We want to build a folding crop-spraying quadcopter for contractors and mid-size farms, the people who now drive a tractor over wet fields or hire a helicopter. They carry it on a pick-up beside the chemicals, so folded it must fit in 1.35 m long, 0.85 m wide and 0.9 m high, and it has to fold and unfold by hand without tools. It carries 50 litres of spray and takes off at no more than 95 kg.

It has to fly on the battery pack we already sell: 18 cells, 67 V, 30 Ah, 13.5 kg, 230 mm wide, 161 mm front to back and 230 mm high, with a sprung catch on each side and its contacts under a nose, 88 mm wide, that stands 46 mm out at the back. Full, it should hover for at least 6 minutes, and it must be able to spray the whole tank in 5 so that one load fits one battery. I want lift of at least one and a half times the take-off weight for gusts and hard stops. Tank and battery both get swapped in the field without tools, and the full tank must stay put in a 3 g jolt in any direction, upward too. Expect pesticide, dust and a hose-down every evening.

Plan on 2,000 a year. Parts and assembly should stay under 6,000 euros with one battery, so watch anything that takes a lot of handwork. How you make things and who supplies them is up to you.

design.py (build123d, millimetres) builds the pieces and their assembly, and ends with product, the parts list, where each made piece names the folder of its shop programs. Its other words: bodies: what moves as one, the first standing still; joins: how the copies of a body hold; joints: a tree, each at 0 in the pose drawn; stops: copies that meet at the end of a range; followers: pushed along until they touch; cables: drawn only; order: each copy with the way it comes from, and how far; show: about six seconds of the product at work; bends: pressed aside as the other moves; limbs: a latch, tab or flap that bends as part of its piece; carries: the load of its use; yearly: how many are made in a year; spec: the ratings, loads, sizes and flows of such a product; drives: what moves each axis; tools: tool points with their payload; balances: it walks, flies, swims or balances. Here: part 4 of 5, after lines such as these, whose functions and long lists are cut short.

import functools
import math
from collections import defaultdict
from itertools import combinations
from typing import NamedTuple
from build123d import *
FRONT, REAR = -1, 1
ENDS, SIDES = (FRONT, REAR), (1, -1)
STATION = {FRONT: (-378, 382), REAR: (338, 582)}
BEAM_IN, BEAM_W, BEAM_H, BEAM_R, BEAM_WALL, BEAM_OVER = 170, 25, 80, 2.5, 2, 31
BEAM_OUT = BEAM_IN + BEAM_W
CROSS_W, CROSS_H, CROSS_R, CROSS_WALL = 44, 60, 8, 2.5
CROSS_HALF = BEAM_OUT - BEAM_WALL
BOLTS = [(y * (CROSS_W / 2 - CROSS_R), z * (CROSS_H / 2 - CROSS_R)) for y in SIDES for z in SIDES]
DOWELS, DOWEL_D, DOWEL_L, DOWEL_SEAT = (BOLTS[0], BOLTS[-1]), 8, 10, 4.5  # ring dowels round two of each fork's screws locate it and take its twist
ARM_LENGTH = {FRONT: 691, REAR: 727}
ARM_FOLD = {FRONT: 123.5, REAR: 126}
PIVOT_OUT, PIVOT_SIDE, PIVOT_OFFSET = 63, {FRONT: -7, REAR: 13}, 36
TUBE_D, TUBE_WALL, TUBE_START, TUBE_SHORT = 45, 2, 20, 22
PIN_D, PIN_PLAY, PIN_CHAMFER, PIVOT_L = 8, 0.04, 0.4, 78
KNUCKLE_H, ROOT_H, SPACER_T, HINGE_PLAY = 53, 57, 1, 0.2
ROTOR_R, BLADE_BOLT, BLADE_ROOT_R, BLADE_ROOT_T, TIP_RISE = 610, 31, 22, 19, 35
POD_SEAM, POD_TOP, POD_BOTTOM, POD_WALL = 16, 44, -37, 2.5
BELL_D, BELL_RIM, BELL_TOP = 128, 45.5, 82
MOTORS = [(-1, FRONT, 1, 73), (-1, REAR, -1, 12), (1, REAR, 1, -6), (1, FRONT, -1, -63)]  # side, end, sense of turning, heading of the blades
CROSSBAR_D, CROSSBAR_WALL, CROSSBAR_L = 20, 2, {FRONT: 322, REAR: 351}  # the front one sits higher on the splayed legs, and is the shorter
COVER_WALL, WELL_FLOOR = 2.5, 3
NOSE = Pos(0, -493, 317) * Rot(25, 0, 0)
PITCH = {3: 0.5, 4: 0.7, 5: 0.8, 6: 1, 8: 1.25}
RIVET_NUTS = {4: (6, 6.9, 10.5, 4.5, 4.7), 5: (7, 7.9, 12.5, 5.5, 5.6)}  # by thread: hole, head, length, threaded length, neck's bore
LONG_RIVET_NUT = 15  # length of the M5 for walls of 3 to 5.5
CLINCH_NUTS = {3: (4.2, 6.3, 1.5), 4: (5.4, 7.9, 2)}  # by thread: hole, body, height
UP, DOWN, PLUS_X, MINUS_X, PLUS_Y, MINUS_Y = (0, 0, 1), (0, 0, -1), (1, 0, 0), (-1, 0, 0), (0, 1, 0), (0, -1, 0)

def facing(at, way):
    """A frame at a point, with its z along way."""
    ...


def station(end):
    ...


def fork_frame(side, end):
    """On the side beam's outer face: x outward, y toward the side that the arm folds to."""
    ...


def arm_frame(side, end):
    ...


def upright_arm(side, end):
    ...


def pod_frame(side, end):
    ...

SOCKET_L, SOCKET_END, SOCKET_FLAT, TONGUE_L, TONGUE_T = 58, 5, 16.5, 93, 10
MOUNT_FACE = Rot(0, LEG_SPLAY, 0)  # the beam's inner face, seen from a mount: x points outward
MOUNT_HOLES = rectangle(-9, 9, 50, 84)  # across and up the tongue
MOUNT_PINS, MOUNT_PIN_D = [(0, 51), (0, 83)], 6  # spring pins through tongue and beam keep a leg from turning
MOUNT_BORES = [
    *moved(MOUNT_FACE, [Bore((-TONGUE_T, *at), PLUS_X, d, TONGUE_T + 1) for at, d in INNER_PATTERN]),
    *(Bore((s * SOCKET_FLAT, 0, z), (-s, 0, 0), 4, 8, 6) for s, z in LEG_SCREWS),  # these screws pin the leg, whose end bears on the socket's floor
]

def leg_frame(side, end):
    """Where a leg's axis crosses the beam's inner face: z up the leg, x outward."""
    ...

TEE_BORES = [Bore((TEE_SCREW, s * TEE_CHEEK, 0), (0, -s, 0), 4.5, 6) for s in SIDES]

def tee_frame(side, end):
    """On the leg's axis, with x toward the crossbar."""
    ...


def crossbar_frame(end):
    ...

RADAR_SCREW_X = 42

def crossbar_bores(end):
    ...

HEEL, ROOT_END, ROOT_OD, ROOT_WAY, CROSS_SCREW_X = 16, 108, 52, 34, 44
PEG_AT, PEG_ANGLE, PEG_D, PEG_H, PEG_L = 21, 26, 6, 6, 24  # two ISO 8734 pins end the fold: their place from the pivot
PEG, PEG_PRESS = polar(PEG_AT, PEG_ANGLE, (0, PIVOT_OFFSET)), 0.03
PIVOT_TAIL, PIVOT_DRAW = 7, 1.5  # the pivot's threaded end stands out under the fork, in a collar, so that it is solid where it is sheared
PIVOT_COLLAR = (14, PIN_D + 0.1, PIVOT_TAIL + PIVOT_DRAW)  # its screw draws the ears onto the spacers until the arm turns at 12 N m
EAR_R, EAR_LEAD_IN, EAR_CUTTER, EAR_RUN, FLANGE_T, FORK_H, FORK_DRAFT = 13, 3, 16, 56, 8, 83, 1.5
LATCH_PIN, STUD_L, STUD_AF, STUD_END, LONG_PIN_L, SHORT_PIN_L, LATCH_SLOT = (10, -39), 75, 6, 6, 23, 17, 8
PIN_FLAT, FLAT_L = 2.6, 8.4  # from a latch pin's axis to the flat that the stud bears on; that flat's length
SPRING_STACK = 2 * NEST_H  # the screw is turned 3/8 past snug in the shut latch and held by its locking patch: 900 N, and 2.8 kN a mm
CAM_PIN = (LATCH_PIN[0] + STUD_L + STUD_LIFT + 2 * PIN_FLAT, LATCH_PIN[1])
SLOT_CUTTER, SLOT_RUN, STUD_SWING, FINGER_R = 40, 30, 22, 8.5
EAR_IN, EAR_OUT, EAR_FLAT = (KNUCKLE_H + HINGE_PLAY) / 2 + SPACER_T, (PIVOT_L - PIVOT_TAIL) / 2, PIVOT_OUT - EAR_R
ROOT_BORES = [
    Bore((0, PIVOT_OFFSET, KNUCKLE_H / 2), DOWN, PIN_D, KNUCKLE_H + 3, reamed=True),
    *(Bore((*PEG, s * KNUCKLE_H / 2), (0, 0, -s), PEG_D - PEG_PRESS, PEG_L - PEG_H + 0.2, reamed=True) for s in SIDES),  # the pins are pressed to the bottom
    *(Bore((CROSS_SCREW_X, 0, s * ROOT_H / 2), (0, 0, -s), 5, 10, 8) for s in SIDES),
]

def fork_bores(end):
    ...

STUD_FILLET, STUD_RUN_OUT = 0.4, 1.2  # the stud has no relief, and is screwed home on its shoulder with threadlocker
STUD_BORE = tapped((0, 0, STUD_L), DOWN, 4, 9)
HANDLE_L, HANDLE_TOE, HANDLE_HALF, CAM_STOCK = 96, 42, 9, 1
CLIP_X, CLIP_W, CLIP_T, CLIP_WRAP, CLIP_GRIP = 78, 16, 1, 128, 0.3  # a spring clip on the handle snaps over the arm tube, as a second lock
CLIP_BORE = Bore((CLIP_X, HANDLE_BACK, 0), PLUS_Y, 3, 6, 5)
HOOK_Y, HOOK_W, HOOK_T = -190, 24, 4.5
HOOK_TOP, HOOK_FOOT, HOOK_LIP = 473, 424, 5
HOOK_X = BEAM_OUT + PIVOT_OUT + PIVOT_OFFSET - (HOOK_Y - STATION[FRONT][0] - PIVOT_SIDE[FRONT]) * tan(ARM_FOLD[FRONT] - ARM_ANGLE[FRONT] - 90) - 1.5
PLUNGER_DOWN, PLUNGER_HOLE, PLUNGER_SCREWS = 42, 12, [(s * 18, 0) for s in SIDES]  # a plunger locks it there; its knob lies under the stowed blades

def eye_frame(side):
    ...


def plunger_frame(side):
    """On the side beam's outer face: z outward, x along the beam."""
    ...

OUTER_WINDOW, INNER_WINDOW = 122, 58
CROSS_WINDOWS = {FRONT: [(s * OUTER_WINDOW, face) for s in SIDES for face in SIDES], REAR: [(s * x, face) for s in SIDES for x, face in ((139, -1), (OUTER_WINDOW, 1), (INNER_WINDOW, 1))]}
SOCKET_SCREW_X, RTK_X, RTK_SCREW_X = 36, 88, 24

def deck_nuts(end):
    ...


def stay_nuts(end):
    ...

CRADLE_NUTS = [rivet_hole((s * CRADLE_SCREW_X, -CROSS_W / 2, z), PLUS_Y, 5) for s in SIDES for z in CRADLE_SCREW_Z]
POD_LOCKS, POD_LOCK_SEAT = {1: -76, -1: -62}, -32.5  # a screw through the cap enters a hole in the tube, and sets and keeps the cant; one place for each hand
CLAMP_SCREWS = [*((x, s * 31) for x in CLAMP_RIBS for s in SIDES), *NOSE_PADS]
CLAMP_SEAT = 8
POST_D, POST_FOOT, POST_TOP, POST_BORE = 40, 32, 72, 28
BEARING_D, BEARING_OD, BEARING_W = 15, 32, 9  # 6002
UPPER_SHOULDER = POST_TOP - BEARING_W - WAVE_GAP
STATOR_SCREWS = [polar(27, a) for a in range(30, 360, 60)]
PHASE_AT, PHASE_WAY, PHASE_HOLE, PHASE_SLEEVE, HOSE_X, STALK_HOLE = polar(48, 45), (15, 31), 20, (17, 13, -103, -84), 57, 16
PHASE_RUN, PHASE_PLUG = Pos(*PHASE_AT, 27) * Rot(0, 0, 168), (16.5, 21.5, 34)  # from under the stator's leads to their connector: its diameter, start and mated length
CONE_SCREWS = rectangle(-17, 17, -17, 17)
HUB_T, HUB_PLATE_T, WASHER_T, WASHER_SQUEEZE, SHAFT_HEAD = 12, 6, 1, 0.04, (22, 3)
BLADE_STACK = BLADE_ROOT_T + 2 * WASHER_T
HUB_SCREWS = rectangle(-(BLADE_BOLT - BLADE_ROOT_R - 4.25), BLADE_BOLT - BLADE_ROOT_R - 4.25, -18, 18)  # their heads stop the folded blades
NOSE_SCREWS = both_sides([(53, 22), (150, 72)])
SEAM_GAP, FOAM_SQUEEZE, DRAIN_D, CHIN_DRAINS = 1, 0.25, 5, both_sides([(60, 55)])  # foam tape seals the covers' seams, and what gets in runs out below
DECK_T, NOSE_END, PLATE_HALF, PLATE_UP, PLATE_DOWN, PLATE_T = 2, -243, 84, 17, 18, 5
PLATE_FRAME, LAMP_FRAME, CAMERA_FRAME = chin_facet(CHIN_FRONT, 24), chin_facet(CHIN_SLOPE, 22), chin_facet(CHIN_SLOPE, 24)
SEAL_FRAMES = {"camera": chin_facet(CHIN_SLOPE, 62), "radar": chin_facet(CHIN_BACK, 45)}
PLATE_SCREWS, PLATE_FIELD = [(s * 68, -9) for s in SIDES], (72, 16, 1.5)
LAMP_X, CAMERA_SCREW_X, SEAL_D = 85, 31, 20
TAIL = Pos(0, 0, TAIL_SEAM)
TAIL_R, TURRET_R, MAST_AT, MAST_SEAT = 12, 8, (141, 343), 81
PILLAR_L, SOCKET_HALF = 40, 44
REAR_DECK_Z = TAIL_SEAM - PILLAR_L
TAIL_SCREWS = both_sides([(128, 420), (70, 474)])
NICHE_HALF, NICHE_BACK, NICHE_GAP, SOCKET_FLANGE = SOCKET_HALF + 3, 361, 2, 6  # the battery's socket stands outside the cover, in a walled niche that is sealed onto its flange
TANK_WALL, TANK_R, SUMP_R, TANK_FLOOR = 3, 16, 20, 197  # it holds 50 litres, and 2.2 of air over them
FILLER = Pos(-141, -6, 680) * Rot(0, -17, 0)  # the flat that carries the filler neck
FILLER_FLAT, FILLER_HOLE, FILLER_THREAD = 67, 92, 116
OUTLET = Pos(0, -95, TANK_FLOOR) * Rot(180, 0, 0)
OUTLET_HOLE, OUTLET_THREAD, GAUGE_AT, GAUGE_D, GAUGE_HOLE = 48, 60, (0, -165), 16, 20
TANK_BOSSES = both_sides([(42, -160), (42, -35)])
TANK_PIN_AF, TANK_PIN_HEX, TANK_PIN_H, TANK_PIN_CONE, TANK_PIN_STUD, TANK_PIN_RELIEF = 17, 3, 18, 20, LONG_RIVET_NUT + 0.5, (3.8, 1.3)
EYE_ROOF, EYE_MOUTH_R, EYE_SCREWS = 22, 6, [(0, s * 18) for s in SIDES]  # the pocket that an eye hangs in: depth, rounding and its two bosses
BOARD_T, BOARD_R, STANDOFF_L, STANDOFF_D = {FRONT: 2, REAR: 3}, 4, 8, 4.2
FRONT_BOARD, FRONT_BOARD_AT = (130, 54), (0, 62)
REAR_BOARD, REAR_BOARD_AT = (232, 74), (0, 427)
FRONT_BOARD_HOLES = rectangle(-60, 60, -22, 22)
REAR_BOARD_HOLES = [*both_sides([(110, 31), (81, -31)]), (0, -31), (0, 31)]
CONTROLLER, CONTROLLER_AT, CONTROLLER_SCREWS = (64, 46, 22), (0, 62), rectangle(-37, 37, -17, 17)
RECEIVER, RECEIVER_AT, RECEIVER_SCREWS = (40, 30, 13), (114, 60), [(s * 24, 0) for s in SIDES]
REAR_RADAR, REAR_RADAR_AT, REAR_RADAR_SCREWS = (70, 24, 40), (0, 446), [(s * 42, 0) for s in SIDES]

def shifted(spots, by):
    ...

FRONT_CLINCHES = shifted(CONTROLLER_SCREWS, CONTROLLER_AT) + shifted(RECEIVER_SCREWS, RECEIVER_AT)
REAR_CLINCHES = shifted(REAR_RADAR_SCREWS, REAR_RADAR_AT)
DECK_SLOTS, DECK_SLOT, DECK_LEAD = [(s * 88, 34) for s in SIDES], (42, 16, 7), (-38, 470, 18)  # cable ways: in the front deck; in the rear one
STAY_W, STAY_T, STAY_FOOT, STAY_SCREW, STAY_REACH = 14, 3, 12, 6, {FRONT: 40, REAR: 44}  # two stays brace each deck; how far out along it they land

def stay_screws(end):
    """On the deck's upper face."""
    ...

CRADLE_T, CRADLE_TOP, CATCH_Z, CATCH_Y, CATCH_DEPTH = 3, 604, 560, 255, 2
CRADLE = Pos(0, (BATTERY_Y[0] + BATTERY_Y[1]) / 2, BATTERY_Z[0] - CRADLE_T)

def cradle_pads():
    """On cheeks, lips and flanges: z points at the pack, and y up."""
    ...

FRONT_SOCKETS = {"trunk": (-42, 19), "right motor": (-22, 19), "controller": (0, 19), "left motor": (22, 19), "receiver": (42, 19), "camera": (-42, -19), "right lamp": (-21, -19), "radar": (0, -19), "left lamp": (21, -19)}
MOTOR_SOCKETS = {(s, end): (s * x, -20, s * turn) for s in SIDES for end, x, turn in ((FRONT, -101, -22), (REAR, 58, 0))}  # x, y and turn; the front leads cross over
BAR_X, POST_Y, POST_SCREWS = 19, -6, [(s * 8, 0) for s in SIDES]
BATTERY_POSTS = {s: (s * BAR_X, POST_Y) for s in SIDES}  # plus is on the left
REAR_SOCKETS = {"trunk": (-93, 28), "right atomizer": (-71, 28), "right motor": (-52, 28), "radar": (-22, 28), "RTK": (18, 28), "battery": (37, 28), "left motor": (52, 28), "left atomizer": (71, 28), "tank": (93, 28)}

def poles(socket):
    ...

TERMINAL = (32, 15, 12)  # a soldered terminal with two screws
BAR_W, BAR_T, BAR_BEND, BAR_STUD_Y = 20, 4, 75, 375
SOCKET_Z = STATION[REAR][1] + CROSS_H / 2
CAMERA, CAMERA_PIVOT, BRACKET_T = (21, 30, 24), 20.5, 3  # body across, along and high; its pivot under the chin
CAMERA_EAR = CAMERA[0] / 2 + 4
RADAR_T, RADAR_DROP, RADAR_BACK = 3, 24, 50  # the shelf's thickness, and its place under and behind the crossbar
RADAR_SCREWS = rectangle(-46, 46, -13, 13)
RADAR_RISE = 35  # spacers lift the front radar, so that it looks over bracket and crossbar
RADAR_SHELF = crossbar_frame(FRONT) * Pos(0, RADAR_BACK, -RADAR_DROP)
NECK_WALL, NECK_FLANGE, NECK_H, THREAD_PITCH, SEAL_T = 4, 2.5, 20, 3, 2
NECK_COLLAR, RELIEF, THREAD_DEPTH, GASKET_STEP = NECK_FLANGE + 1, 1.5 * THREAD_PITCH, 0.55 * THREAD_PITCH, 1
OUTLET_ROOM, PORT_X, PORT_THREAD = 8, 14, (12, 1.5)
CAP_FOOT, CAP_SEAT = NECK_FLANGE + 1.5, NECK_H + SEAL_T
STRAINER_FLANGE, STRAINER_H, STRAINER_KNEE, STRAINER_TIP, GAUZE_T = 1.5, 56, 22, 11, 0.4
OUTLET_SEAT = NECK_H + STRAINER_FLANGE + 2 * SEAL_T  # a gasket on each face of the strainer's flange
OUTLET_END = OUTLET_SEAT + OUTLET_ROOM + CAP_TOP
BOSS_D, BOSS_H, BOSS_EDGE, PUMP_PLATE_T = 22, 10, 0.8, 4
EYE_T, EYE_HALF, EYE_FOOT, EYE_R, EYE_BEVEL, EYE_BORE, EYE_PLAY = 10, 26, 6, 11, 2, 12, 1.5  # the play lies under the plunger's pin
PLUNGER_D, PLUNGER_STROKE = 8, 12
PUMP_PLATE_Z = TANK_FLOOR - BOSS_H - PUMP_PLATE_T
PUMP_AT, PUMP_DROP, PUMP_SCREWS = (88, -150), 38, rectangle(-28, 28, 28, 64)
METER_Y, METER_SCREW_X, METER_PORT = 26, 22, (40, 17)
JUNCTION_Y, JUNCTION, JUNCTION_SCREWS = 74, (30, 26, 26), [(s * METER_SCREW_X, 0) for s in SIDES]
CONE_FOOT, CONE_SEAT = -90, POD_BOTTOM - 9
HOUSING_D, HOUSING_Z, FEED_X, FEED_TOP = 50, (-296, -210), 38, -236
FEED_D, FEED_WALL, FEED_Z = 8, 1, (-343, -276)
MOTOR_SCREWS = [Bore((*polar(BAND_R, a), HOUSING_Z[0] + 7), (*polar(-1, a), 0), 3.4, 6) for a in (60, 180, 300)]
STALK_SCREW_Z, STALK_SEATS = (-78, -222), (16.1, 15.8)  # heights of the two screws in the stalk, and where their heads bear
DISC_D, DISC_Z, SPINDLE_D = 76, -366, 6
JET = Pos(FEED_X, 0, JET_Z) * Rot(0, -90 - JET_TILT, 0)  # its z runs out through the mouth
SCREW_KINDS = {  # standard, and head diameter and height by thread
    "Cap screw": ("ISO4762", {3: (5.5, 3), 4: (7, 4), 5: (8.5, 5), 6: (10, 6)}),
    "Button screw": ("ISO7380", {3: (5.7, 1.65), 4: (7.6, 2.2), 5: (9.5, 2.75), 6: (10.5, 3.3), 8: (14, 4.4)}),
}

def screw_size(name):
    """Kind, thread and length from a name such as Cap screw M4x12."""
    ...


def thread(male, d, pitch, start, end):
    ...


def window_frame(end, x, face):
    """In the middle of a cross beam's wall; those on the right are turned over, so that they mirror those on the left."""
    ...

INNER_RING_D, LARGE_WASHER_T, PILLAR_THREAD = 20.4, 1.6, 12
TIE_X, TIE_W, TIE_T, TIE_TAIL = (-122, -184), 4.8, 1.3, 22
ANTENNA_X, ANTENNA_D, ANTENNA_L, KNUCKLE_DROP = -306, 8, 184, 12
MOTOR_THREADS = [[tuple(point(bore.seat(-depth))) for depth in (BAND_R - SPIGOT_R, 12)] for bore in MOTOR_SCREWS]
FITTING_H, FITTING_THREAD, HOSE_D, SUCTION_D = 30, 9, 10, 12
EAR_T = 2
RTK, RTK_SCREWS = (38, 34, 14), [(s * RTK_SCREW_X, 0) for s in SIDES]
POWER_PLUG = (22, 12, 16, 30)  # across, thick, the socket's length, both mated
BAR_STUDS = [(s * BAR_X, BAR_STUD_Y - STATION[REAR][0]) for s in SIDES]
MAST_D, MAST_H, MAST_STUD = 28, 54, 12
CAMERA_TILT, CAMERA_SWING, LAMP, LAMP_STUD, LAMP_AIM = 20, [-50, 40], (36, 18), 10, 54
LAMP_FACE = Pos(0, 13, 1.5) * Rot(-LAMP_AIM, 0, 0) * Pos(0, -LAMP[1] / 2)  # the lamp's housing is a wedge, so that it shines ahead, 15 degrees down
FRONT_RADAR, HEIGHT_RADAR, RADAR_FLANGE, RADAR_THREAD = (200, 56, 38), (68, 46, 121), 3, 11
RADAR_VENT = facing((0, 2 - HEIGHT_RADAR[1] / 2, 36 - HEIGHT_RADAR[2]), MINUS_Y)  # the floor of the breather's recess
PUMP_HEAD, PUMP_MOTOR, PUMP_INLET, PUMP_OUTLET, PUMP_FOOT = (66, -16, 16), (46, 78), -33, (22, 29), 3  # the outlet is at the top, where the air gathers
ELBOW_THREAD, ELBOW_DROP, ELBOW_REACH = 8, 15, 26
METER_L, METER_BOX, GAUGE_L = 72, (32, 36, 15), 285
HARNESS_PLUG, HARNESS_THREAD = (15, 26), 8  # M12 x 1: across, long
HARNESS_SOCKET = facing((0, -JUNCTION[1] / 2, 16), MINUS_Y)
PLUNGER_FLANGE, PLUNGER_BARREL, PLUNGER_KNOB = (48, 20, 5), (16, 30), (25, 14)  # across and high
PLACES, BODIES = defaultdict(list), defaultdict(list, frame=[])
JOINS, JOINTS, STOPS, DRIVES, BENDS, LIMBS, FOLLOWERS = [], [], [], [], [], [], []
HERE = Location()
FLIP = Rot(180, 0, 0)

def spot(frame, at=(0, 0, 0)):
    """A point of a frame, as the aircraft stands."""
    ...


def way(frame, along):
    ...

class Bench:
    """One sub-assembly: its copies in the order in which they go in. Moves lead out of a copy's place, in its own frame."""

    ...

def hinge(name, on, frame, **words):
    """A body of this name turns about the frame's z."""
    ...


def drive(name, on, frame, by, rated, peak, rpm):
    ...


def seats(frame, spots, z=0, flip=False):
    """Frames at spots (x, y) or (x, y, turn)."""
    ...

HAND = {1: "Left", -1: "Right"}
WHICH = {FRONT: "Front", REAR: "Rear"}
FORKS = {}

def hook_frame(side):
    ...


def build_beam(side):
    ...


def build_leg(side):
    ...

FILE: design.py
def build_frame(bench):
    bench.mount(build_beam(1), HERE)
    for end in ENDS:
        cross = Bench(f"{WHICH[end].lower()} cross beam")
        beam = cross.put(f"{WHICH[end]} cross beam", station(end))
        cross.put(f"{WHICH[end]} beam tape", station(end), (2 * CROSS_HALF, 0, 0), join=(beam, "glue"))
        cross.several("Grommet", [station(end) * facing((x, face * CROSS_W / 2, 0), (0, face, 0)) for x, face in CROSS_WINDOWS[end] if face != end], 8, join=(beam, "snap"))
        cross.rivet_nuts(5, [station(end) * bore.seat() for bore in deck_nuts(end) + CRADLE_NUTS * (end == REAR)], beam)
        cross.rivet_nuts(4, [station(end) * bore.seat() for bore in stay_nuts(end)], beam)
        bench.mount(cross, HERE, (-40, 0, 0))
    bench.mount(build_beam(-1), HERE, (-40, 0, 0))
    for side, end, *_ in MOTORS:
        bench.several("Ring dowel", [fork_frame(side, end) * facing((-(DOWEL_L + BEAM_WALL) / 2, *at), PLUS_X) for at in DOWELS], DOWEL_L)
        FORKS[side, end] = bench.put(f"{WHICH[end]} fork", fork_frame(side, end), (20, 0, 0))
        bench.screws("Cap screw M6x30", [fork_frame(side, end) * b.seat() for b in fork_bores(end)[: len(BOLTS)]])
    gear = Bench("landing gear")
    gear.mount(build_leg(1), HERE)
    for end in ENDS:
        gear.put(f"{WHICH[end]} crossbar", crossbar_frame(end), (-30, 0, 0))
    gear.mount(build_leg(-1), HERE, (-30, 0, 0))
    gear.screws("Cap screw M4x30", [tee_frame(side, end) * TEE_BORES[0].seat() for side in SIDES for end in ENDS])
    gear.several("Nut M4", [tee_frame(side, end) * TEE_BORES[1].seat() for side in SIDES for end in ENDS], 5)
    bench.mount(gear, HERE, (0, 0, -130))
    for side, end, *_ in MOTORS:
        pins = [leg_frame(side, end) * MOUNT_FACE * facing((BEAM_W, *at), MINUS_X) for at in MOUNT_PINS]
        bench.several("Spring pin", pins, -TONGUE_T - BEAM_W - 1, join=(f"{HAND[side]} beam-1", "press"))
    bench.screws("Cap screw M4x20", [leg_frame(side, end) * b.seat() for side in SIDES for end in ENDS for b in MOUNT_BORES[: len(MOUNT_HOLES)]])


def rotor_phase(number):
    """How far the hub is turned from its arm."""
    side, end, _, blades = MOTORS[number - 1]
    x, y, _ = way(pod_frame(side, end), PLUS_X)
    return round(blades - math.degrees(math.atan2(y, x)))


def build_motor(number, pod):
    arm, rotor = f"arm {number}", f"rotor {number}"
    spin = pod * Rot(0, 0, rotor_phase(number))
    bench, bell = Bench(f"motor {number}", arm), Bench(f"bell {number}", rotor)
    base = bench.put("Motor base", pod)
    bench.several("Phase grommet", [pod * Pos(*PHASE_AT, POD_TOP)], 7, join=(base, "snap"))
    can = bell.put("Bell", spin)
    shaft = bell.put("Motor shaft", spin, (0, 0, 55), join=(can, "press"))
    magnets = bell.put("Magnet ring", spin, (0, 0, -45), join=(can, "glue"))
    for z, travel in ((POST_FOOT, -30), (POST_TOP - BEARING_W, 12)):
        if travel > 0:
            bench.put("Bearing spacer", pod * Pos(0, 0, POST_FOOT + BEARING_W), (0, 0, 35), body=rotor)
            bench.put("Wave washer", pod * Pos(0, 0, UPPER_SHOULDER), (0, 0, 12))
        outer, inner = bench.unit([("Bearing outer ring", pod * Pos(0, 0, z), arm), ("Bearing inner ring", pod * Pos(0, 0, z), rotor)], pod, (0, 0, travel))
        JOINS.extend([[inner, shaft, "press"], *([[outer, base, "press"]] if z == POST_FOOT else [])])
    windings = bench.put("Stator", pod, (0, 0, 32))
    bench.screws("Cap screw M4x12", seats(pod, STATOR_SCREWS, POD_TOP - POD_WALL, True))
    bench.mount(bell, pod, (0, 0, 50))
    bench.put("Large washer", pod * Pos(0, 0, POST_FOOT) * FLIP, (0, 0, 20), body=rotor)
    bench.screws("Cap screw M6x12", [pod * Pos(0, 0, POST_FOOT - LARGE_WASHER_T) * FLIP], rotor)
    drive(rotor, arm, pod * Pos(0, 0, BELL_TOP) * (HERE if MOTORS[number - 1][2] > 0 else FLIP), [windings, magnets], 12.7, 23.8, 3300)  # 60 rpm/V: 0.159 N m an ampere, at 80 and 150 A
    return bench, base


def build_atomizer(bench, number, pod):
    arm, disc = f"arm {number}", f"disc {number}"
    bench.put("Stalk cone", pod, (0, 0, -10))
    bench.screws("Cap screw M3x16", seats(pod, CONE_SCREWS, CONE_SEAT, True))
    bench.put("Stalk", pod, (0, 0, -32))
    head = Bench(f"atomizer {number}", arm)
    housing = head.put("Atomizer housing", pod)
    head.several("Drip stop", [pod * Pos(FEED_X, 0, FEED_TOP)], FITTING_THREAD + 1)
    motor = head.unit([("Atomizer motor", pod, arm), ("Atomizer spindle", pod, disc)], pod, (0, 0, -45))
    head.screws("Button screw M3x10", [pod * bore.seat() for bore in MOTOR_SCREWS])
    pipe = head.put("Feed pipe", pod * Pos(FEED_X, 0, FEED_Z[0]), (0, 0, -25), join=(housing, "glue"))
    head.step([jet := head.place("Jet", pod * JET)], pod, (0, 0, -18))
    JOINS.append([jet, pipe, "glue"])
    head.put("Disc", pod * Pos(0, 0, DISC_Z), (0, 0, -10), body=disc)
    head.screws("Button screw M3x8", [pod * Pos(0, 0, DISC_Z - 2) * FLIP], disc)
    bench.mount(head, pod, (0, 0, -30))
    bench.screws("Cap screw M3x8", [pod * facing((0, -y, z), MINUS_Y) for y, z in zip(STALK_SEATS, STALK_SCREW_Z)], sunk=10)
    drive(disc, arm, pod * Pos(0, 0, DISC_Z) * FLIP, motor, 0.2, 0.32, 15000)  # 500 W at most; the disc's drag tightens its screw


def build_arm(number):
    side, end, *_ = MOTORS[number - 1]
    arm, root_frame, upright, pod = f"arm {number}", arm_frame(side, end), upright_arm(side, end), pod_frame(side, end)
    bench = Bench(f"arm assembly {number}", arm)
    root = bench.put("Arm root", root_frame)
    bench.several("Cable bush", [root_frame * facing((TUBE_START, 0, 0), PLUS_X)], ROOT_END, join=(root, "glue"))
    bench.put("Guide tape", root_frame, (-40, -14, 0), join=(root, "glue"))
    tube = bench.put(f"{WHICH[end]} arm tube", upright, (ROOT_END, 0, 0), join=(root, "glue"))
    bench.screws("Button screw M5x8", [root_frame * b.seat() for b in ROOT_BORES if b.thread])
    pins = bench.several("Stop pin", [root_frame * facing((*PEG, s * KNUCKLE_H / 2), (0, 0, s)) for s in SIDES], PEG_L, join=(root, "press"))
    spacers = [bench.put("Hinge spacer", root_frame * Pos(0, PIVOT_OFFSET, z), (0, 0, math.copysign(10, z)), join=(root, "glue")) for z in (KNUCKLE_H / 2, -KNUCKLE_H / 2 - SPACER_T)]
    motor, base = build_motor(number, pod)
    bench.mount(motor, pod, (0, 0, 20))
    bench.put("Phase sleeve", pod, (-22, 0, 0), join=(base, "press"))  # round the speed controller's leads, once their plug is through
    esc, _ = bench.unit([("Speed controller", pod), (f"{WHICH[end]} lens", pod)], pod, (0, 0, 10))
    for x in TIE_X:
        tie = bench.put("Cable tie", pod * Pos(x, 0, 0), in_place="tied", join=(esc, "tie"))
        JOINS.append([tie, tube, "tie"])
    bench.unit([(f"Phase {half}", pod * PHASE_RUN) for half in ("socket", "plug")], pod, (0, 0, -30))  # stator and speed controller each come with one half
    cap = bench.put("Motor cap", pod, (0, 0, -45), join=(tube, "clamp"))
    JOINS.append([base, tube, "clamp"])
    if end == REAR:
        bench.several("Stalk grommet", [pod * Pos(0, 0, POD_BOTTOM) * FLIP], 7, join=(cap, "snap"))
    bench.screws("Button screw M5x12", seats(pod, [(POD_LOCKS[side * end], 0)], POD_LOCK_SEAT, True), sunk=2)
    bench.screws("Cap screw M4x16", seats(pod, CLAMP_SCREWS, CLAMP_SEAT, True), sunk=35)
    if end == REAR:
        knuckle, whip = upright * Pos(ARM_LENGTH[end] + ANTENNA_X, 0, -TUBE_D / 2 - KNUCKLE_DROP), f"antenna {number}"
        antenna = bench.unit([("Antenna base", knuckle, arm), ("Antenna whip", knuckle, whip)], knuckle, (0, 0, -6))
        JOINS.append([antenna[0], tube, "glue"])
        hinge(whip, arm, knuckle * Rot(-90, 0, 0), range=[-84, 90], holds_by=antenna)
    return bench, root, tube, spacers, pins

def fit_arm(bench, number):
    side, end, *_ = MOTORS[number - 1]
    arm, stud, handle = (f"{name} {number}" for name in ("arm", "stud", "handle"))
    frame, fork_copy = arm_frame(side, end), FORKS[side, end]
    assembly, root, tube, spacers, pins = build_arm(number)
    bench.mount(assembly, frame, (70, 0, 0))
    pivot = frame * Pos(0, PIVOT_OFFSET, 0) * (HERE if side * end < 0 else FLIP)
    bench.put("Pivot sleeve", pivot * Pos(0, 0, EAR_OUT), (0, 0, PIVOT_L + 1))
    under = pivot * FLIP * Pos(0, 0, EAR_OUT)
    bench.put("Pivot collar", under, (0, 0, PIVOT_TAIL + 2))
    bench.put("Washer M6", under * Pos(0, 0, PIVOT_COLLAR[2]), (0, 0, 5))
    bench.screws("Cap screw M6x12", [under * Pos(0, 0, PIVOT_COLLAR[2] + LARGE_WASHER_T)])
    middle = fork_frame(side, end) * Location(Plane((-BEAM_WALL / 2, 0, 0), PLUS_Y, (-side * end, 0, 0)))
    bench.step([seal := bench.place(f"{WHICH[end]} arm seal", middle)], fork_frame(side, end), (20, 0, 0), (0, 70, 0))  # round the leads, once they are threaded
    JOINS.append([seal, f"{HAND[side]} beam-1", "snap"])
    bench.step([liner := bench.place("Cable bush", fork_frame(side, end) * facing((FLANGE_T, 0, 0), PLUS_X))], fork_frame(side, end), (12, 0, 0), (0, 70, 0))
    JOINS.append([liner, fork_copy, "glue"])
    anchor, cam = frame * Pos(*LATCH_PIN), frame * Pos(*CAM_PIN)
    bench.put("Long pin", anchor, (0, 0, LONG_PIN_L + 2), body=stud)
    bench.put("Latch stud", anchor * facing((PIN_FLAT, 0, 0), PLUS_X), (0, 0, 95), body=stud)
    lever = Bench(f"latch {number}", handle)
    grip = lever.put("Latch handle", cam)
    lever.put("Short pin", cam, (0, 0, SHORT_PIN_L + 1), body=stud)
    bench.mount(lever, cam, (12, 0, 0), (0, -30, 0))
    for along in (MINUS_X, PLUS_X):
        bench.step([bench.place("Disc springs", cam * facing((PIN_FLAT + SPRING_STACK / 2, 0, 0), along), stud)], cam, (HANDLE_L, 0, 0))
    bench.screws("Cap screw M4x16", [cam * facing((PIN_FLAT + SPRING_STACK, 0, 0), PLUS_X)], stud, HANDLE_L)
    clip = bench.put("Latch clip", cam, (0, -75, 0), body=handle)
    bench.screws("Button screw M3x5", [cam * CLIP_BORE.seat(CLIP_T)], handle)
    BENDS.append([clip, tube])
    hinge(handle, stud, cam, range=[-HANDLE_OPEN, 0], holds_by=[clip, tube])
    hinge(stud, "frame", anchor, range=[-STUD_SWING, 0], after={handle: -HANDLE_OPEN}, holds_by="hand")
    hinge(arm, "frame", frame * Pos(0, PIVOT_OFFSET, 0), range=[0, ARM_FOLD[end]], after=before_fold(number), holds_by=[spacers[0], fork_copy])
    STOPS.extend([{"joint": handle, "at": 0, "between": [grip, tube]}, {"joint": arm, "at": 0, "between": [root, fork_copy]}, {"joint": arm, "at": ARM_FOLD[end], "between": [pins[0], fork_copy]}])
    if end == FRONT:
        hook, at = f"Arm hook-{SIDES.index(side) + 1}", hook_frame(side)
        box = [[BEAM_OUT + 12, -HOOK_W, 300], [HOOK_X + 50, HOOK_W, HOOK_FOOT]]
        LIMBS.append({"name": f"hook {number}", "of": hook, "box": box, "at": spot(at, (BEAM_OUT + 12, 0, HOOK_FOOT - 10)), "axis": way(at, PLUS_Y), "range": [0, HOOK_GIVE]})
        FOLLOWERS.append({"joint": f"hook {number}", "between": [f"hook {number}", tube], "toward": -1})


HANDLE_OPEN, BLADE_FOLD, HOOK_GIVE = 90, 90, 3.2


def stowed_blades(number):
    """Joint values that lay both blades back along their arm."""
    sense, turn = MOTORS[number - 1][2], (90 - rotor_phase(number) + 180) % 360 - 180
    return {f"rotor {number}": sense * turn, f"blade {number}a": BLADE_FOLD, f"blade {number}b": -BLADE_FOLD}


def before_fold(number):
    side, end, *_ = MOTORS[number - 1]
    own = {**stowed_blades(number), f"handle {number}": -HANDLE_OPEN, f"stud {number}": -STUD_SWING}
    if end == FRONT:
        return own
    ahead = next(n for n, motor in enumerate(MOTORS, 1) if motor[:2] == (side, FRONT))
    return {**before_fold(ahead), f"arm {ahead}": ARM_FOLD[FRONT], **own, f"antenna {number}": 90}


def fit_rotor(bench, number):
    side, end, sense, _ = MOTORS[number - 1]
    rotor, hub = f"rotor {number}", pod_frame(side, end) * Rot(0, 0, rotor_phase(number)) * Pos(0, 0, BELL_TOP)
    bench.put("Hub", hub, (0, 0, 6), body=rotor)
    bench.screws("Cap screw M5x20", seats(hub, HUB_SCREWS, HUB_T), rotor)
    for letter, turn in (("a", 0), ("b", 180)):
        name, eye = f"blade {number}{letter}", hub * Rot(0, 0, turn) * Pos(BLADE_BOLT, 0, HUB_T)
        bench.put("Blade bush", eye, (0, 0, 8), body=rotor)
        washer = bench.put("Blade washer", eye, (0, 0, 30), body=rotor)
        middle = eye * Pos(0, 0, BLADE_STACK / 2)
        moulding = Bench(f"moulded {name}", name)
        liner = moulding.put("Blade liner", middle)
        core = moulding.put("Blade core", middle, (0, 0, BLADE_ROOT_T), join=(liner, "overmould"))
        wing = moulding.put("Blade CCW" if sense > 0 else "Blade CW", middle, (0, 0, BLADE_ROOT_T + 1), join=(core, "overmould"))
        JOINS.append([wing, liner, "overmould"])
        bench.mount(moulding, eye, (0, 0, 30))
        bench.put("Blade washer", eye * Pos(0, 0, BLADE_STACK - WASHER_T), (0, 0, 8), body=rotor)
        hinge(name, rotor, eye, range=[-BLADE_FOLD, BLADE_FOLD], holds_by=[washer, wing])
    bench.put("Hub plate", hub * Pos(0, 0, HUB_T + BLADE_STACK), (0, 0, 8), body=rotor)
    bolts = seats(hub, [(s * BLADE_BOLT, 0) for s in SIDES], HUB_T + BLADE_STACK + HUB_PLATE_T)
    bench.several("Washer M8", bolts, 4, rotor)
    bench.screws("Button screw M8x40", [at * Pos(0, 0, LARGE_WASHER_T) for at in bolts], rotor)


FRONT_DECK, REAR_DECK = NOSE * Pos(0, 0, -DECK_T), Pos(0, 0, REAR_DECK_Z - DECK_T)
FRONT_BOARD_FRAME, REAR_BOARD_FRAME = FRONT_DECK * Pos(*FRONT_BOARD_AT, STANDOFF_L), REAR_DECK * Pos(*REAR_BOARD_AT, STANDOFF_L)
RTK_FRAME = Pos(RTK_X, STATION[REAR][0], SOCKET_Z)
SOCKET_FRAME, FRONT_RADAR_FRAME = Pos(0, STATION[REAR][0], SOCKET_Z), RADAR_SHELF * Pos(0, 0, RADAR_T + RADAR_RISE)


def fit_module(bench, piece, frame, screws, size="Button screw M3x6"):
    bench.put(piece, frame, (0, 0, 8))
    bench.screws(size, seats(frame, screws, EAR_T))


def connector(half, count):
    """The name of a signal socket or plug of so many poles, or else of a power one."""
    return f"Signal {half} {count}P" if count else f"Power {half}"


def build_deck(end, frame, board_frame, holes, sockets):
    """A deck with its board, and the board's sockets with their plugs."""
    bench, card = Bench(f"{WHICH[end].lower()} deck"), Bench(f"{WHICH[end].lower()} board")
    deck = bench.put(f"{WHICH[end]} deck", frame)
    bench.several("Standoff", seats(board_frame, holes, -STANDOFF_L), -STANDOFF_L - 1, join=(deck, "press"))
    bench.several("Clinch nut M3", seats(frame, FRONT_CLINCHES if end == FRONT else REAR_CLINCHES, DECK_T), 3, join=(deck, "press"))
    bench.several("Clinch nut M4", [at * Pos(0, 0, -DECK_T) * FLIP for at in stay_screws(end)], 3, join=(deck, "press"))
    bench.several(*(("Deck edging", seats(frame, DECK_SLOTS, DECK_T)) if end == FRONT else ("Deck grommet", seats(frame, [DECK_LEAD[:2]], DECK_T))), 7, join=(deck, "snap"))
    pcb, top = card.put(f"{WHICH[end]} board", board_frame), board_frame * Pos(0, 0, BOARD_T[end])
    kinds = [(poles(name), at) for name, at in sockets.items()] + [(0, at) for at in MOTOR_SOCKETS.values() if end == REAR]
    for count, place in kinds:
        (at,) = seats(top, [place])
        JOINS.append([card.unit([(connector(half, count), at) for half in ("socket", "plug")], at, (0, 0, 5))[0], pcb, "solder"])
    if end == REAR:
        card.several("Battery terminal", seats(top, BATTERY_POSTS.values()), 5, join=(pcb, "solder"))
    bench.mount(card, frame, (0, 0, 8))
    bench.screws(f"Button screw M3x{6 if end == FRONT else 8}", seats(top, holes))
    return bench


def fit_deck(bench, end, deck):
    for x in (x for x, face in CROSS_WINDOWS[end] if face == end):  # round the leads, once they are threaded
        name = f"{HAND[math.copysign(1, x)]} nose seal" if end == FRONT else f"{'Outer' if abs(x) == OUTER_WINDOW else 'Inner'} tail seal"
        bench.step([seal := bench.place(name, window_frame(end, x, end))], HERE, (0, end * 8, 0))
        JOINS.append([seal, f"{WHICH[end]} cross beam-1", "snap"])
    bench.mount(deck, HERE, (0, end * 30, 0))
    bench.screws("Button screw M5x16", [station(end) * bore.seat(DECK_T) for bore in deck_nuts(end)])
    for at in stay_screws(end):
        bench.put(f"{WHICH[end]} stay", at * Rot(0, 0, 180) * Pos(0, STAY_SCREW), (0, -4, 4), (0, 0, 40))
    bench.screws("Button screw M4x16", [station(end) * bore.seat(STAY_T) for bore in stay_nuts(end)])
    bench.screws("Button screw M4x8", [at * Pos(0, 0, STAY_T) for at in stay_screws(end)])


def fit_nose(bench):
    deck = build_deck(FRONT, FRONT_DECK, FRONT_BOARD_FRAME, FRONT_BOARD_HOLES, FRONT_SOCKETS)
    fit_module(deck, "Flight controller", FRONT_DECK * Pos(*CONTROLLER_AT) * FLIP, CONTROLLER_SCREWS)
    fit_module(deck, "Receiver", FRONT_DECK * Pos(*RECEIVER_AT) * FLIP, RECEIVER_SCREWS)
    fit_deck(bench, FRONT, deck)
    lower = Bench("chin")
    chin, plate, bracket = lower.put("Chin cover", NOSE), NOSE * PLATE_FRAME, NOSE * CAMERA_FRAME
    trim = Bench("front plate")
    face = trim.put("Front plate", plate)
    trim.several("Insert M3x3", seats(plate, PLATE_SCREWS, 0, True), 4, join=(face, "press"))
    lower.mount(trim, plate, (0, 0, 6))
    lower.several("Washer M3", seats(plate, PLATE_SCREWS, -COVER_WALL, True), 2)
    lower.screws("Button screw M3x6", seats(plate, PLATE_SCREWS, -COVER_WALL - 0.5, True))
    lower.several("Chin seal", [NOSE * at for at in SEAL_FRAMES.values()], 8, join=(chin, "snap"))
    for turn in (0, 180):
        lower.step([tape := lower.place("Nose tape", NOSE * Pos(0, 0, -SEAM_GAP / 2) * Rot(0, turn, 0))], NOSE, (0, 0, 25))
        JOINS.append([tape, chin, "glue"])
    for at in seats(NOSE * LAMP_FRAME, [(s * LAMP_X, 0) for s in SIDES]):
        lower.unit([("Lamp", at), ("Lamp lens", at * LAMP_FACE)], at, (0, 0, LAMP_STUD + 1))
        lower.several("Thin nut M8", [at * Pos(0, 0, -COVER_WALL) * FLIP], LAMP_STUD)
    ears = lower.put("Camera bracket", bracket, (0, 0, 6))
    feet = [(s * CAMERA_SCREW_X, 0) for s in SIDES]
    lower.screws("Cap screw M3x8", seats(bracket, feet, BRACKET_T))
    lower.several("Nut M3", seats(bracket, feet, -COVER_WALL, True), 4)
    pivot = bracket * Pos(0, 0, CAMERA_PIVOT)
    lower.step([eye := lower.place("Camera", pivot * Rot(CAMERA_TILT, 0, 0), "camera")], pivot, (0, 0, 25))
    hinge("camera", "frame", pivot * Rot(0, 90, 0), range=CAMERA_SWING, holds_by=[ears, eye])
    lower.screws("Cap screw M4x35", [pivot * facing((-CAMERA_EAR, 0, 0), MINUS_X)])
    lower.several("Lock nut M4", [pivot * facing((CAMERA_EAR, 0, 0), PLUS_X)], 8)
    upper = Bench("nose")
    nose = upper.put("Nose cover", NOSE)
    upper.put("Brow tape", NOSE, (0, 0, -30), join=(nose, "glue"))
    upper.several("Insert M4x6", seats(NOSE, NOSE_SCREWS, 0, True), 7, join=(nose, "press"))
    bench.mount(lower, NOSE, (0, 0, -14), (0, -40, -28), (0, -80, -10))
    bench.mount(upper, NOSE, (0, 0, 70))
    bench.screws("Cap screw M4x12", seats(NOSE, NOSE_SCREWS, -DECK_T - WELL_FLOOR, True), sunk=90)
    radars = Bench("radars")
    shelf = radars.put("Radar bracket", RADAR_SHELF)
    radars.several("Clinch nut M4", [crossbar_frame(FRONT) * facing((s * RADAR_SCREW_X, CROSSBAR_D / 2 + RADAR_T, 0), PLUS_Y) for s in SIDES], 3, join=(shelf, "press"))
    radars.several("Radar spacer", seats(RADAR_SHELF, RADAR_SCREWS, RADAR_T), 5)
    radars.put("Front radar", FRONT_RADAR_FRAME, (0, 0, 10))
    radars.unit([("Height radar", RADAR_SHELF), ("Radar vent", RADAR_SHELF * RADAR_VENT)], RADAR_SHELF, (0, 0, -10))
    radars.screws("Cap screw M4x50", seats(RADAR_SHELF, RADAR_SCREWS, -RADAR_FLANGE, True))
    bench.mount(radars, HERE, (0, 5, 0), (0, 0, -100))
    bench.screws("Button screw M4x25", [crossbar_frame(FRONT) * b.seat() for b in crossbar_bores(FRONT)[len(SIDES) :]])


def fit_tail(bench):
    deck = build_deck(REAR, REAR_DECK, REAR_BOARD_FRAME, REAR_BOARD_HOLES, REAR_SOCKETS)
    fit_module(deck, "Rear radar", REAR_DECK * Pos(*REAR_RADAR_AT) * FLIP, REAR_RADAR_SCREWS)
    fit_deck(bench, REAR, deck)
    socket, _ = bench.unit([("Battery socket", SOCKET_FRAME), ("Floating contacts", SOCKET_FRAME)], SOCKET_FRAME, (0, 0, 12))
    studs = seats(SOCKET_FRAME, BAR_STUDS, SOCKET_FLANGE)
    bench.screws("Cap screw M4x12", seats(SOCKET_FRAME, [(s * SOCKET_SCREW_X, 0) for s in SIDES], SOCKET_FLANGE))
    bench.several("Niche tape", [SOCKET_FRAME * Pos(0, 0, SOCKET_FLANGE)], 5, join=(socket, "glue"))
    bars = bench.several("Bus bar", studs, 45)
    bench.screws("Button screw M8x12", [at * Pos(0, 0, BAR_T) for at in studs])
    bench.screws("Button screw M6x12", seats(REAR_BOARD_FRAME, [at for pole in BATTERY_POSTS.values() for at in shifted(POST_SCREWS, pole)], BOARD_T[REAR] + TERMINAL[2] + BAR_T))
    for number, (bar, stud, pole) in enumerate(zip(bars, studs, BATTERY_POSTS.values()), 1):
        bench.put("Stud boot", stud, (0, 0, 14), join=(bar, "glue"))
        bench.put("Terminal boot", REAR_BOARD_FRAME * Pos(*pole, BOARD_T[REAR]), (0, 0, 24), join=(f"Battery terminal-{number}", "glue"))
    fit_module(bench, "RTK receiver", RTK_FRAME, RTK_SCREWS, "Button screw M4x8")
    bench.several("Pillar", seats(REAR_DECK, TAIL_SCREWS, DECK_T), 5)
    pan = bench.put("Tail pan", TAIL, (0, 0, -20), (0, 35, -50))
    bench.screws("Cap screw M4x12", seats(REAR_DECK, TAIL_SCREWS, -WELL_FLOOR, True), sunk=50)
    bench.several("Tail tape", [TAIL * Pos(0, 0, -SEAM_GAP / 2)], 20, join=(pan, "glue"))
    upper = Bench("tail")
    upper.put("Tail cover", TAIL)
    masts = seats(TAIL, [(s * MAST_AT[0], MAST_AT[1]) for s in SIDES], MAST_SEAT)
    upper.several("GNSS antenna", masts, MAST_STUD + 1)
    upper.several("Thin nut M12", [at * Pos(0, 0, -COVER_WALL) * FLIP for at in masts], MAST_STUD)
    bench.mount(upper, TAIL, (0, 0, 70))
    bench.screws("Cap screw M4x10", seats(TAIL, TAIL_SCREWS, WELL_FLOOR), sunk=50)
    cradle = bench.put("Battery cradle", CRADLE, (0, -10, 0))
    bench.screws("Button screw M5x16", [station(REAR) * bore.seat(CRADLE_T) for bore in CRADLE_NUTS])
    bench.several("Cradle pad", cradle_pads(), 3, join=(cradle, "glue"))
    bench.put("Battery", HERE, (0, 0, 240), join=(cradle, "snap"))  # the pack's own sprung catches, which its handle draws in


PUMP_PLATE_FRAME = Pos(0, 0, PUMP_PLATE_Z)
METER_FRAME, JUNCTION_FRAME = (PUMP_PLATE_FRAME * Pos(0, y, 0) for y in (METER_Y, JUNCTION_Y))


def pump_frame(side):
    return PUMP_PLATE_FRAME * Pos(side * PUMP_AT[0], PUMP_AT[1], 0)


def elbow_frame(side):
    return OUTLET * Pos(side * PORT_X, 0, OUTLET_END)


def fit_plunger(bench, side):
    name, at = f"{HAND[side].lower()} plunger", plunger_frame(side)
    body, pin = bench.unit([("Plunger body", at), ("Plunger pin", at, name)], at, (0, 0, 20))
    bench.screws("Button screw M4x16", seats(at, PLUNGER_SCREWS, PLUNGER_FLANGE[2]))
    hinge(name, "frame", at, type="slide", range=[0, PLUNGER_STROKE], holds_by=[pin, body])
    STOPS.extend({"joint": name, "at": end, "between": [pin, body]} for end in (0, PLUNGER_STROKE))
    return pin


def fit_tank(bench):
    module = Bench("tank")
    tank = module.put("Tank", HERE)
    (spout,) = module.several("Filler neck", [FILLER], 5, join=(tank, "weld"))  # necks and bosses are spin-welded
    module.several("Outlet neck", [OUTLET], 5, join=(tank, "weld"))
    for at in seats(HERE, TANK_BOSSES, TANK_FLOOR, True) + [at for side in SIDES for at in seats(eye_frame(side), EYE_SCREWS, EYE_ROOF, True)]:
        boss = module.put("Tank boss", at, (0, 0, EYE_ROOF + 1), join=(tank, "weld"))
        module.put("Insert M5x6", at * Pos(0, 0, BOSS_H), (0, 0, EYE_ROOF + 1), join=(boss, "press"))
    for side in SIDES:
        foot = eye_frame(side) * Pos(0, 0, EYE_ROOF - BOSS_H)
        module.put("Tank eye", foot * Location(Plane((EYE_T / 2, 0, 0), PLUS_Y, MINUS_X)), (0, 20, 0))
        module.screws("Button screw M5x12", seats(foot, EYE_SCREWS, -EYE_FOOT, True))
    (gland,) = module.several("Gauge grommet", seats(HERE, [GAUGE_AT], TANK_FLOOR, True), 8, join=(tank, "snap"))
    module.several("Level gauge", seats(HERE, [GAUGE_AT], TANK_FLOOR), -GAUGE_L - 3, join=(gland, "snap"))  # the grommet is squeezed round its stem
    lid = Bench("filler cap", "filler cap")
    cap = lid.put("Filler cap", FILLER)
    lid.several("Vent valve", [FILLER * Pos(0, 0, CAP_SEAT)], -24, join=(cap, "snap"))
    (gasket,) = lid.several("Filler gasket", [FILLER * Pos(0, 0, NECK_H)], -20, join=(cap, "snap"))
    module.mount(lid, FILLER, (0, 0, 20))
    hinge("filler cap", "frame", FILLER, type="screw", pitch=THREAD_PITCH, range=[0, 360 * (NECK_H - CAP_FOOT) / THREAD_PITCH], comes_out=True, holds_by=[gasket, spout])
    module.put("Outlet gasket", OUTLET * Pos(0, 0, NECK_H), (0, 0, 5))
    sieve, seat = Bench("strainer"), OUTLET * Pos(0, 0, OUTLET_SEAT - SEAL_T) * FLIP
    sieve.put("Gauze", seat, (0, 0, STRAINER_H), join=(sieve.put("Strainer", seat), "press"))
    module.mount(sieve, seat, (0, 0, -STRAINER_H - 1))
    module.put("Outlet gasket", OUTLET * Pos(0, 0, OUTLET_SEAT - SEAL_T), (0, 0, 5))
    module.put("Outlet cap", OUTLET, (0, 0, 20))
    pumps = Bench("pumps")
    pumps.put("Pump plate", PUMP_PLATE_FRAME)
    for side in SIDES:
        name, at = f"{HAND[side].lower()} pump", pump_frame(side)
        axis = at * Pos(0, 0, -PUMP_DROP) * Rot(-90, 0, 0)
        drive(name, "frame", axis, pumps.unit([("Pump", at), ("Pump rotor", axis, name)], at, (0, 0, -8)), 0.04, 0.06, 7000)  # 30 W
        pumps.screws("Cap screw M4x8", seats(at, PUMP_SCREWS, -PUMP_FOOT, True))
    pumps.put("Flowmeter", METER_FRAME, (0, 0, -8))
    pumps.screws("Cap screw M4x8", seats(METER_FRAME, [(s * METER_SCREW_X, 0) for s in SIDES], -PUMP_FOOT, True))
    fit_module(pumps, "Junction box", JUNCTION_FRAME * FLIP, JUNCTION_SCREWS, "Button screw M4x6")
    module.mount(pumps, HERE, (0, 0, -40))
    module.screws("Button screw M5x10", seats(PUMP_PLATE_FRAME, TANK_BOSSES, 0, True))
    module.several("Hose elbow", [elbow_frame(side) for side in SIDES], ELBOW_THREAD + 1)
    drawn = {fit_plunger(bench, side): way(plunger_frame(side), (0, 0, PLUNGER_STROKE)) for side in SIDES}
    bench.mount(module, HERE, (0, 0, 520), aside=drawn)
    JOINS.extend([tank, f"{hand} beam-1", "rests"] for hand in HAND.values())
    bench.several("Harness plug", [JUNCTION_FRAME * FLIP * HARNESS_SOCKET], HARNESS_THREAD + 1)  # with this, the two hoses and both plungers pulled, the tank lifts out


def transfer_frame(side):
    """Behind the front cross beam, where a front arm's power leads plug into the transfer leads that run to the rear board."""
    return station(FRONT) * Pos(side * 122, 54, -5 - POWER_PLUG[1] / 2)


def build():
    bench = Bench("aircraft")
    build_frame(bench)
    for number, (side, end, *_) in enumerate(MOTORS, 1):
        fit_arm(bench, number)
        if end == REAR:
            outboard = Bench("", f"arm {number}")
            build_atomizer(outboard, number, pod_frame(side, end))
            bench.steps += outboard.steps
    for side in SIDES:
        bench.unit([(connector(half, 0), transfer_frame(side)) for half in ("socket", "plug")], transfer_frame(side), (0, 0, 40))
    fit_nose(bench)
    fit_tail(bench)
    fit_tank(bench)
    for number in range(1, len(MOTORS) + 1):
        fit_rotor(bench, number)
    return bench.steps


ORDER = build()


def copies(name, piece):
    return [place * piece for place in PLACES[name]]


# ---------------------------------------------------------------- pieces

ANODISED, POWDER, BLACK, STEEL = "#1b1c1f anodised", "#1d1e21 paint", "#17181a plastic", "stainless steel"
ORANGE, GREY, DARK_GREY, CARBON = "#ff7a14 plastic", "#6d757d plastic", "#484d54 plastic", "#202124 plastic"
MADE = {  # material and finish: the pieces
    ("aluminium 6063-T6", ANODISED): ["Front cross beam", "Rear cross beam"],
    ("aluminium 6061-T6", ANODISED): ["Left beam", "Right beam", "Left leg", "Right leg", "Front crossbar", "Rear crossbar", "Leg mount", "Front fork", "Rear fork", "Arm root", "Latch handle", "Hub", "Hub plate", "Stalk", "Feed pipe", "Jet"],
    ("aluminium 6061-T6", "aluminium"): ["Nut plate", "Bearing spacer"],
    ("aluminium 5052-H32", ANODISED): ["Front deck", "Rear deck", "Battery cradle", "Radar bracket", "Pump plate", "Front stay", "Rear stay"],
    ("copper", POWDER): ["Bus bar"],
    ("aluminium A380", POWDER): ["Motor base", "Motor cap", "Bell"],
    ("stainless steel 304", STEEL): ["Motor shaft"],
    ("stainless steel 420", STEEL): ["Pivot sleeve", "Long pin", "Short pin", "Latch stud"],
    ("stainless steel 303", STEEL): ["Blade bush", "Tank pin", "Pivot collar"],
    ("phosphor bronze", "bronze"): ["Blade liner"],
    ("PET", BLACK): ["Hinge spacer"],
    ("PA6-GF30", BLACK): ["Tee", "Arm hook", "Stalk cone", "Atomizer housing", "Camera bracket", "Disc"],
    ("PA6-GF30", CARBON): ["Blade CCW", "Blade CW", "Blade core"],
    ("ASA", ORANGE): ["Nose cover", "Tail cover"],
    ("ASA", GREY): ["Chin cover"],
    ("ASA", DARK_GREY): ["Front plate", "Tail pan"],
    ("HDPE", "#d5d9e2 plastic"): ["Tank", "Filler neck", "Outlet neck", "Tank boss"],
    ("PP", BLACK): ["Filler cap", "Outlet cap", "Strainer"],
    ("FR4", "green"): ["Front board", "Rear board"],
    ("aluminium 6061-T6", "anodised aluminium"): ["Tank eye"],
}
PIECES = {name: {"folder": name.lower().replace(" ", "_"), "material": material, "finish": finish} for (material, finish), names in MADE.items() for name in names}
for name, d, mouth, end in (("Filler", FILLER_THREAD, CAP_FOOT, CAP_SEAT), ("Outlet", OUTLET_THREAD, CAP_FOOT + 3, OUTLET_SEAT - GASKET_STEP)):
    PIECES[f"{name} neck"]["threads"] = [thread(True, d, THREAD_PITCH, (0, 0, NECK_H - 1), (0, 0, NECK_COLLAR + RELIEF))]
    PIECES[f"{name} cap"]["threads"] = [thread(False, d, THREAD_PITCH, (0, 0, mouth), (0, 0, end - RELIEF + 0.5))]
PIECES["Tank pin"]["threads"] = [thread(True, 5, PITCH[5], (0, 0, -TANK_PIN_STUD), (0, 0, -TANK_PIN_RELIEF[1]))]
PIECES["Long pin"]["threads"] = [thread(False, 4, PITCH[4], (PIN_FLAT - STUD_RUN_OUT, 0, 0), (-PIN_D / 2, 0, 0))]
PIECES["Latch stud"]["threads"] = [thread(True, 4, PITCH[4], (0, 0, -STUD_END), (0, 0, -STUD_RUN_OUT)), thread(False, 4, PITCH[4], (0, 0, STUD_L), (0, 0, STUD_L - STUD_BORE.thread))]
STRONG = {"Cap screw M4x20": "12.9 zinc flake", "Cap screw M6x30": "12.9 zinc flake", "Button screw M8x40": "10.9 zinc flake"}  # drawn to 5 kN at the legs, 11 kN at the forks and 12 kN at the blades

for name in PLACES:
    if " screw " in name:
        grade, finish = (STRONG[name], "zinc steel") if name in STRONG else ("A2", STEEL)
        PIECES[name] = {"bought": f"{SCREW_KINDS[screw_size(name)[0]][0]} {name.split()[-1]} {grade} with locking patch", "finish": finish}


def bought(name, material, finish, grams, *threads):
    return {"bought": name, "material": material, "finish": finish, "grams": grams, **({"threads": list(threads)} if threads else {})}


MOTOR = "frameless outrunner motor 111 x 22, 24 slots, 28 poles, 60 rpm/V, 18S, 12.7 N m"
ALTIMETER = "terrain-following radar 24 GHz, 12 V 3 W, with breather"
ESC = "speed controller 18S 80 A, 150 A peak, pulse input and CAN, potted, with status lamp"
ATOMIZER = "atomizer motor with driver, 12-18S, 500 W, 15000 rpm, with a sealed plug for its lead"
PUMP = "impeller pump with brushless motor and driver, 12-18S, 30 W, 8 L/min, push-in ports"
ROD_ANTENNA, SPOTLIGHT = "rod antenna 2.4 GHz with friction knuckle", "LED spotlight 12 V 3 W"
SIGNAL, POWER = "keyed latching connector Micro-Fit 3.0, {} poles, 5 A each, packed with grease", "keyed latching power connector, 2 poles, 150 A"
BLADE_SOCKET = "blade socket for the battery, 2 poles and CAN, 400 A, 650 A for 30 s, with guide pins, floating 1.5 mm each way"
PLUNGER = "spring-loaded indexing plunger with flange and rest position, stainless pin 8, stroke 12, 9 to 28 N, black"
RUBBER = "black rubber"
PIECES |= {
    **{f"Insert {size}": {"bought": f"INSERT {size}"} for size in ("M3x3", "M4x6", "M5x6")},
    **{f"Clinch nut M{d}": {"bought": f"CLINCH M{d}"} for d in CLINCH_NUTS},
    "Standoff": {"bought": "STANDOFF M3x8"},
    "Washer M6": {"bought": "ISO7089 M6", "finish": STEEL},
    "Washer M8": {"bought": "ISO7089 M8", "finish": STEEL},
    "Washer M3": {"bought": "ISO7089 M3", "finish": STEEL},
    "Nut M4": {"bought": "ISO4032 M4", "finish": STEEL},
    "Nut M3": {"bought": "ISO4032 M3", "finish": STEEL},
    "Lock nut M4": {"bought": "ISO10511 M4", "finish": STEEL},
    "Thin nut M8": {"bought": "ISO4035 M8", "finish": STEEL},
    "Thin nut M12": {"bought": "ISO4035 M12", "finish": STEEL},
    "Bearing outer ring": {"bought": "BEARING 6002 2RS C3"},
    "Bearing inner ring": {"bought": "BEARING 6002 2RS C3"},
    "Large washer": bought("large washer ISO7093 M6, 18 x 1.6, stainless A2", "stainless steel", STEEL, 2.8),
    "Blade washer": bought("PTFE thrust washer 15.2 x 36 x 1.04", "PTFE", BLACK, 1.9),
    "Wave washer": {**bought("wave washer for a 32 mm bearing seat, 31.5 x 26.5 x 0.35, free height 2.4, 90 N at 0.8", "spring steel", STEEL, 0.6), "flexible": True},
    "Disc springs": bought("five nested disc springs DIN 2093 A, 8 x 4.2 x 0.4, stainless, greased: free height 2.2, 900 N at 2.07", "stainless spring steel 301", STEEL, 0.6),
    "Cable bush": bought("split cable bush for a 34 mm hole, 28 mm bore, round mouths", "pa66", BLACK, 2.2),
    "Guide tape": bought("self-adhesive PET slide tape 20 x 0.5, 62 long", "PET", BLACK, 0.9),
    "Ring dowel": bought("ring dowel 8 h7 x 6.2 x 10, hardened", "hardened stainless steel", STEEL, 1.6),
    "Latch clip": {**bought("spring tool clip for 45 mm, strip 16 x 1, black", "stainless spring steel 301", "blackened steel", 22), "flexible": True},
    "Radar spacer": bought("aluminium spacer 10 x 4.3 x 35", "aluminium", ANODISED, 6),
    "Pillar": bought("brass pillar M4 x 40, tapped at both ends", "brass", "brass", 12.8, thread(False, 4, PITCH[4], (0, 0, 0), (0, 0, PILLAR_THREAD)), thread(False, 4, PITCH[4], (0, 0, PILLAR_L), (0, 0, PILLAR_L - PILLAR_THREAD))),
    "Spring pin": bought("slotted spring pin ISO 8752 6 x 35, stainless", "stainless spring steel 301", STEEL, 4.8),
    "Stop pin": bought("hardened dowel pin 6 m6 x 24, stainless, ISO 8734 C1", "hardened stainless steel", STEEL, 5.3),
    **{f"Rivet nut M{d}": bought(f"blind rivet nut M{d}, reduced head, sheet 0.5-3, stainless A2", "stainless steel", STEEL, grams, thread(False, d, PITCH[d], (0, 0, RIVET_NUTS[d][3] - RIVET_NUTS[d][2]), (0, 0, -RIVET_NUTS[d][2]))) for d, grams in ((4, 1.1), (5, 1.7))},
    "Long rivet nut M5": bought("blind rivet nut M5, reduced head, sheet 3-5.5, stainless A2", "stainless steel", STEEL, 2, thread(False, 5, PITCH[5], (0, 0, RIVET_NUTS[5][3] - LONG_RIVET_NUT), (0, 0, -LONG_RIVET_NUT))),
    "Grommet": bought("rubber grommet 28 x 24 for a 2.5 mm panel", "rubber EPDM", RUBBER, 2.4),
    **{f"{which} arm seal": bought("split rubber grommet 28 x 24 for a 2 mm panel, closed and pierced for the leads", "rubber EPDM", RUBBER, 2.7) for which in WHICH.values()},
    **{f"{which} seal": bought("split rubber grommet 28 x 24 for a 2.5 mm panel, closed and pierced for the leads", "rubber EPDM", RUBBER, 2.9) for which in ("Left nose", "Right nose", "Outer tail", "Inner tail")},
    **{f"{which} beam tape": bought("self-adhesive closed-cell foam tape 5.5 x 2.8, 850 long", "foam", RUBBER, 2) for which in WHICH.values()},
    "Terminal boot": bought("insulating boot for a bus bar's terminal 32 x 15", "PVC", RUBBER, 4),
    "Stud boot": bought("insulating boot for an M8 screw on a bus bar 20 x 4", "PVC", RUBBER, 2),
    "Chin seal": bought("split push-in grommet 20 x 3 for a 2.5 mm panel", "rubber EPDM", RUBBER, 1.7),
    "Nose tape": bought("self-adhesive closed-cell foam tape 2.5 x 1.5, 200 long", "foam", RUBBER, 0.1),
    "Tail tape": bought("self-adhesive closed-cell foam tape 2.5 x 1.5, 730 long", "foam", RUBBER, 0.4),
    "Brow tape": bought("self-adhesive closed-cell foam tape 10 x 2.8, 230 long", "foam", RUBBER, 1),
    "Niche tape": bought("self-adhesive closed-cell foam tape 5.5 x 2.8, 190 long", "foam", RUBBER, 0.5),
    "Gauge grommet": bought("push-in tank grommet 20 x 15 for a 3 mm wall", "rubber FKM", RUBBER, 2.6),
    "Phase grommet": bought("push-in grommet 20 x 17 for a 2.5 mm panel", "rubber EPDM", RUBBER, 1.4),
    "Stalk grommet": bought("split push-in grommet 16 x 5 for a 2.5 mm panel", "rubber EPDM", RUBBER, 1.3),
    "Deck grommet": bought("split push-in grommet 18 x 3 for a 2 mm panel", "rubber EPDM", RUBBER, 1.4),
    "Phase sleeve": bought("silicone tube 17 x 13, 19 long, slit", "silicone", RUBBER, 1.5),
    **{f"Phase {half}": bought("sealed keyed round connector, 3 poles of 6 mm, 80 A, 150 A peak", "PA6 and brass", "yellow plastic", 13) for half in ("socket", "plug")},
    "Beam edging": bought("edge strip for 2 mm sheet, 134 long", "rubber EPDM", RUBBER, 1.6),
    "Deck edging": bought("edge strip for 2 mm sheet, 104 long", "rubber EPDM", RUBBER, 1.3),
    "Cable tie": {**bought("cable tie 4.8 x 300, nylon, 220 N", "pa66", BLACK, 2.1), "flexible": True},
    "Front arm tube": bought("carbon-fibre tube 45 x 41 x 649", "carbon fibre", CARBON, 272),
    "Rear arm tube": bought("carbon-fibre tube 45 x 41 x 685", "carbon fibre", CARBON, 287),
    "Stator": bought(MOTOR, "laminated steel and copper", "copper", 1050, *(thread(False, 4, PITCH[4], (x, y, POD_TOP), (x, y, POD_TOP + 12)) for x, y in STATOR_SCREWS)),
    "Magnet ring": bought(MOTOR, "steel ring with neodymium magnets", "nickel", 360),
    "Speed controller": bought(ESC, "aluminium", ANODISED, 380),
    "Front lens": bought(ESC, "PC", "#2a2f2c plastic", 8),
    "Rear lens": bought(ESC, "PC", "#35e05a plastic", 8),
    "Antenna base": bought(ROD_ANTENNA, "ABS", BLACK, 5),
    "Antenna whip": bought(ROD_ANTENNA, "ABS", BLACK, 14),
    "Atomizer motor": bought(ATOMIZER, "aluminium", ANODISED, 260, *(thread(False, 3, PITCH[3], *ends) for ends in MOTOR_THREADS)),
    "Atomizer spindle": bought(ATOMIZER, "stainless steel", STEEL, 6, thread(False, 3, PITCH[3], (0, 0, DISC_Z), (0, 0, DISC_Z + 8))),
    "Drip stop": bought("check valve M10 x 1 with O-ring and hexagon-socket bleed screw, 10 mm push-in, opens at 0.15 bar", "acetal (POM)", BLACK, 7, thread(True, 10, 1, (0, 0, 0), (0, 0, -FITTING_THREAD))),
    "Flight controller": bought("flight controller with two inertial sensors on dampers of their own, two CAN ports, 12 V 8 W", "aluminium", ANODISED, 110),
    "Receiver": bought("radio and video link 2.4 GHz, 12 V 6 W", "aluminium", ANODISED, 45),
    "RTK receiver": bought("RTK receiver for two antennas, 12 V 2 W", "aluminium", ANODISED, 40),
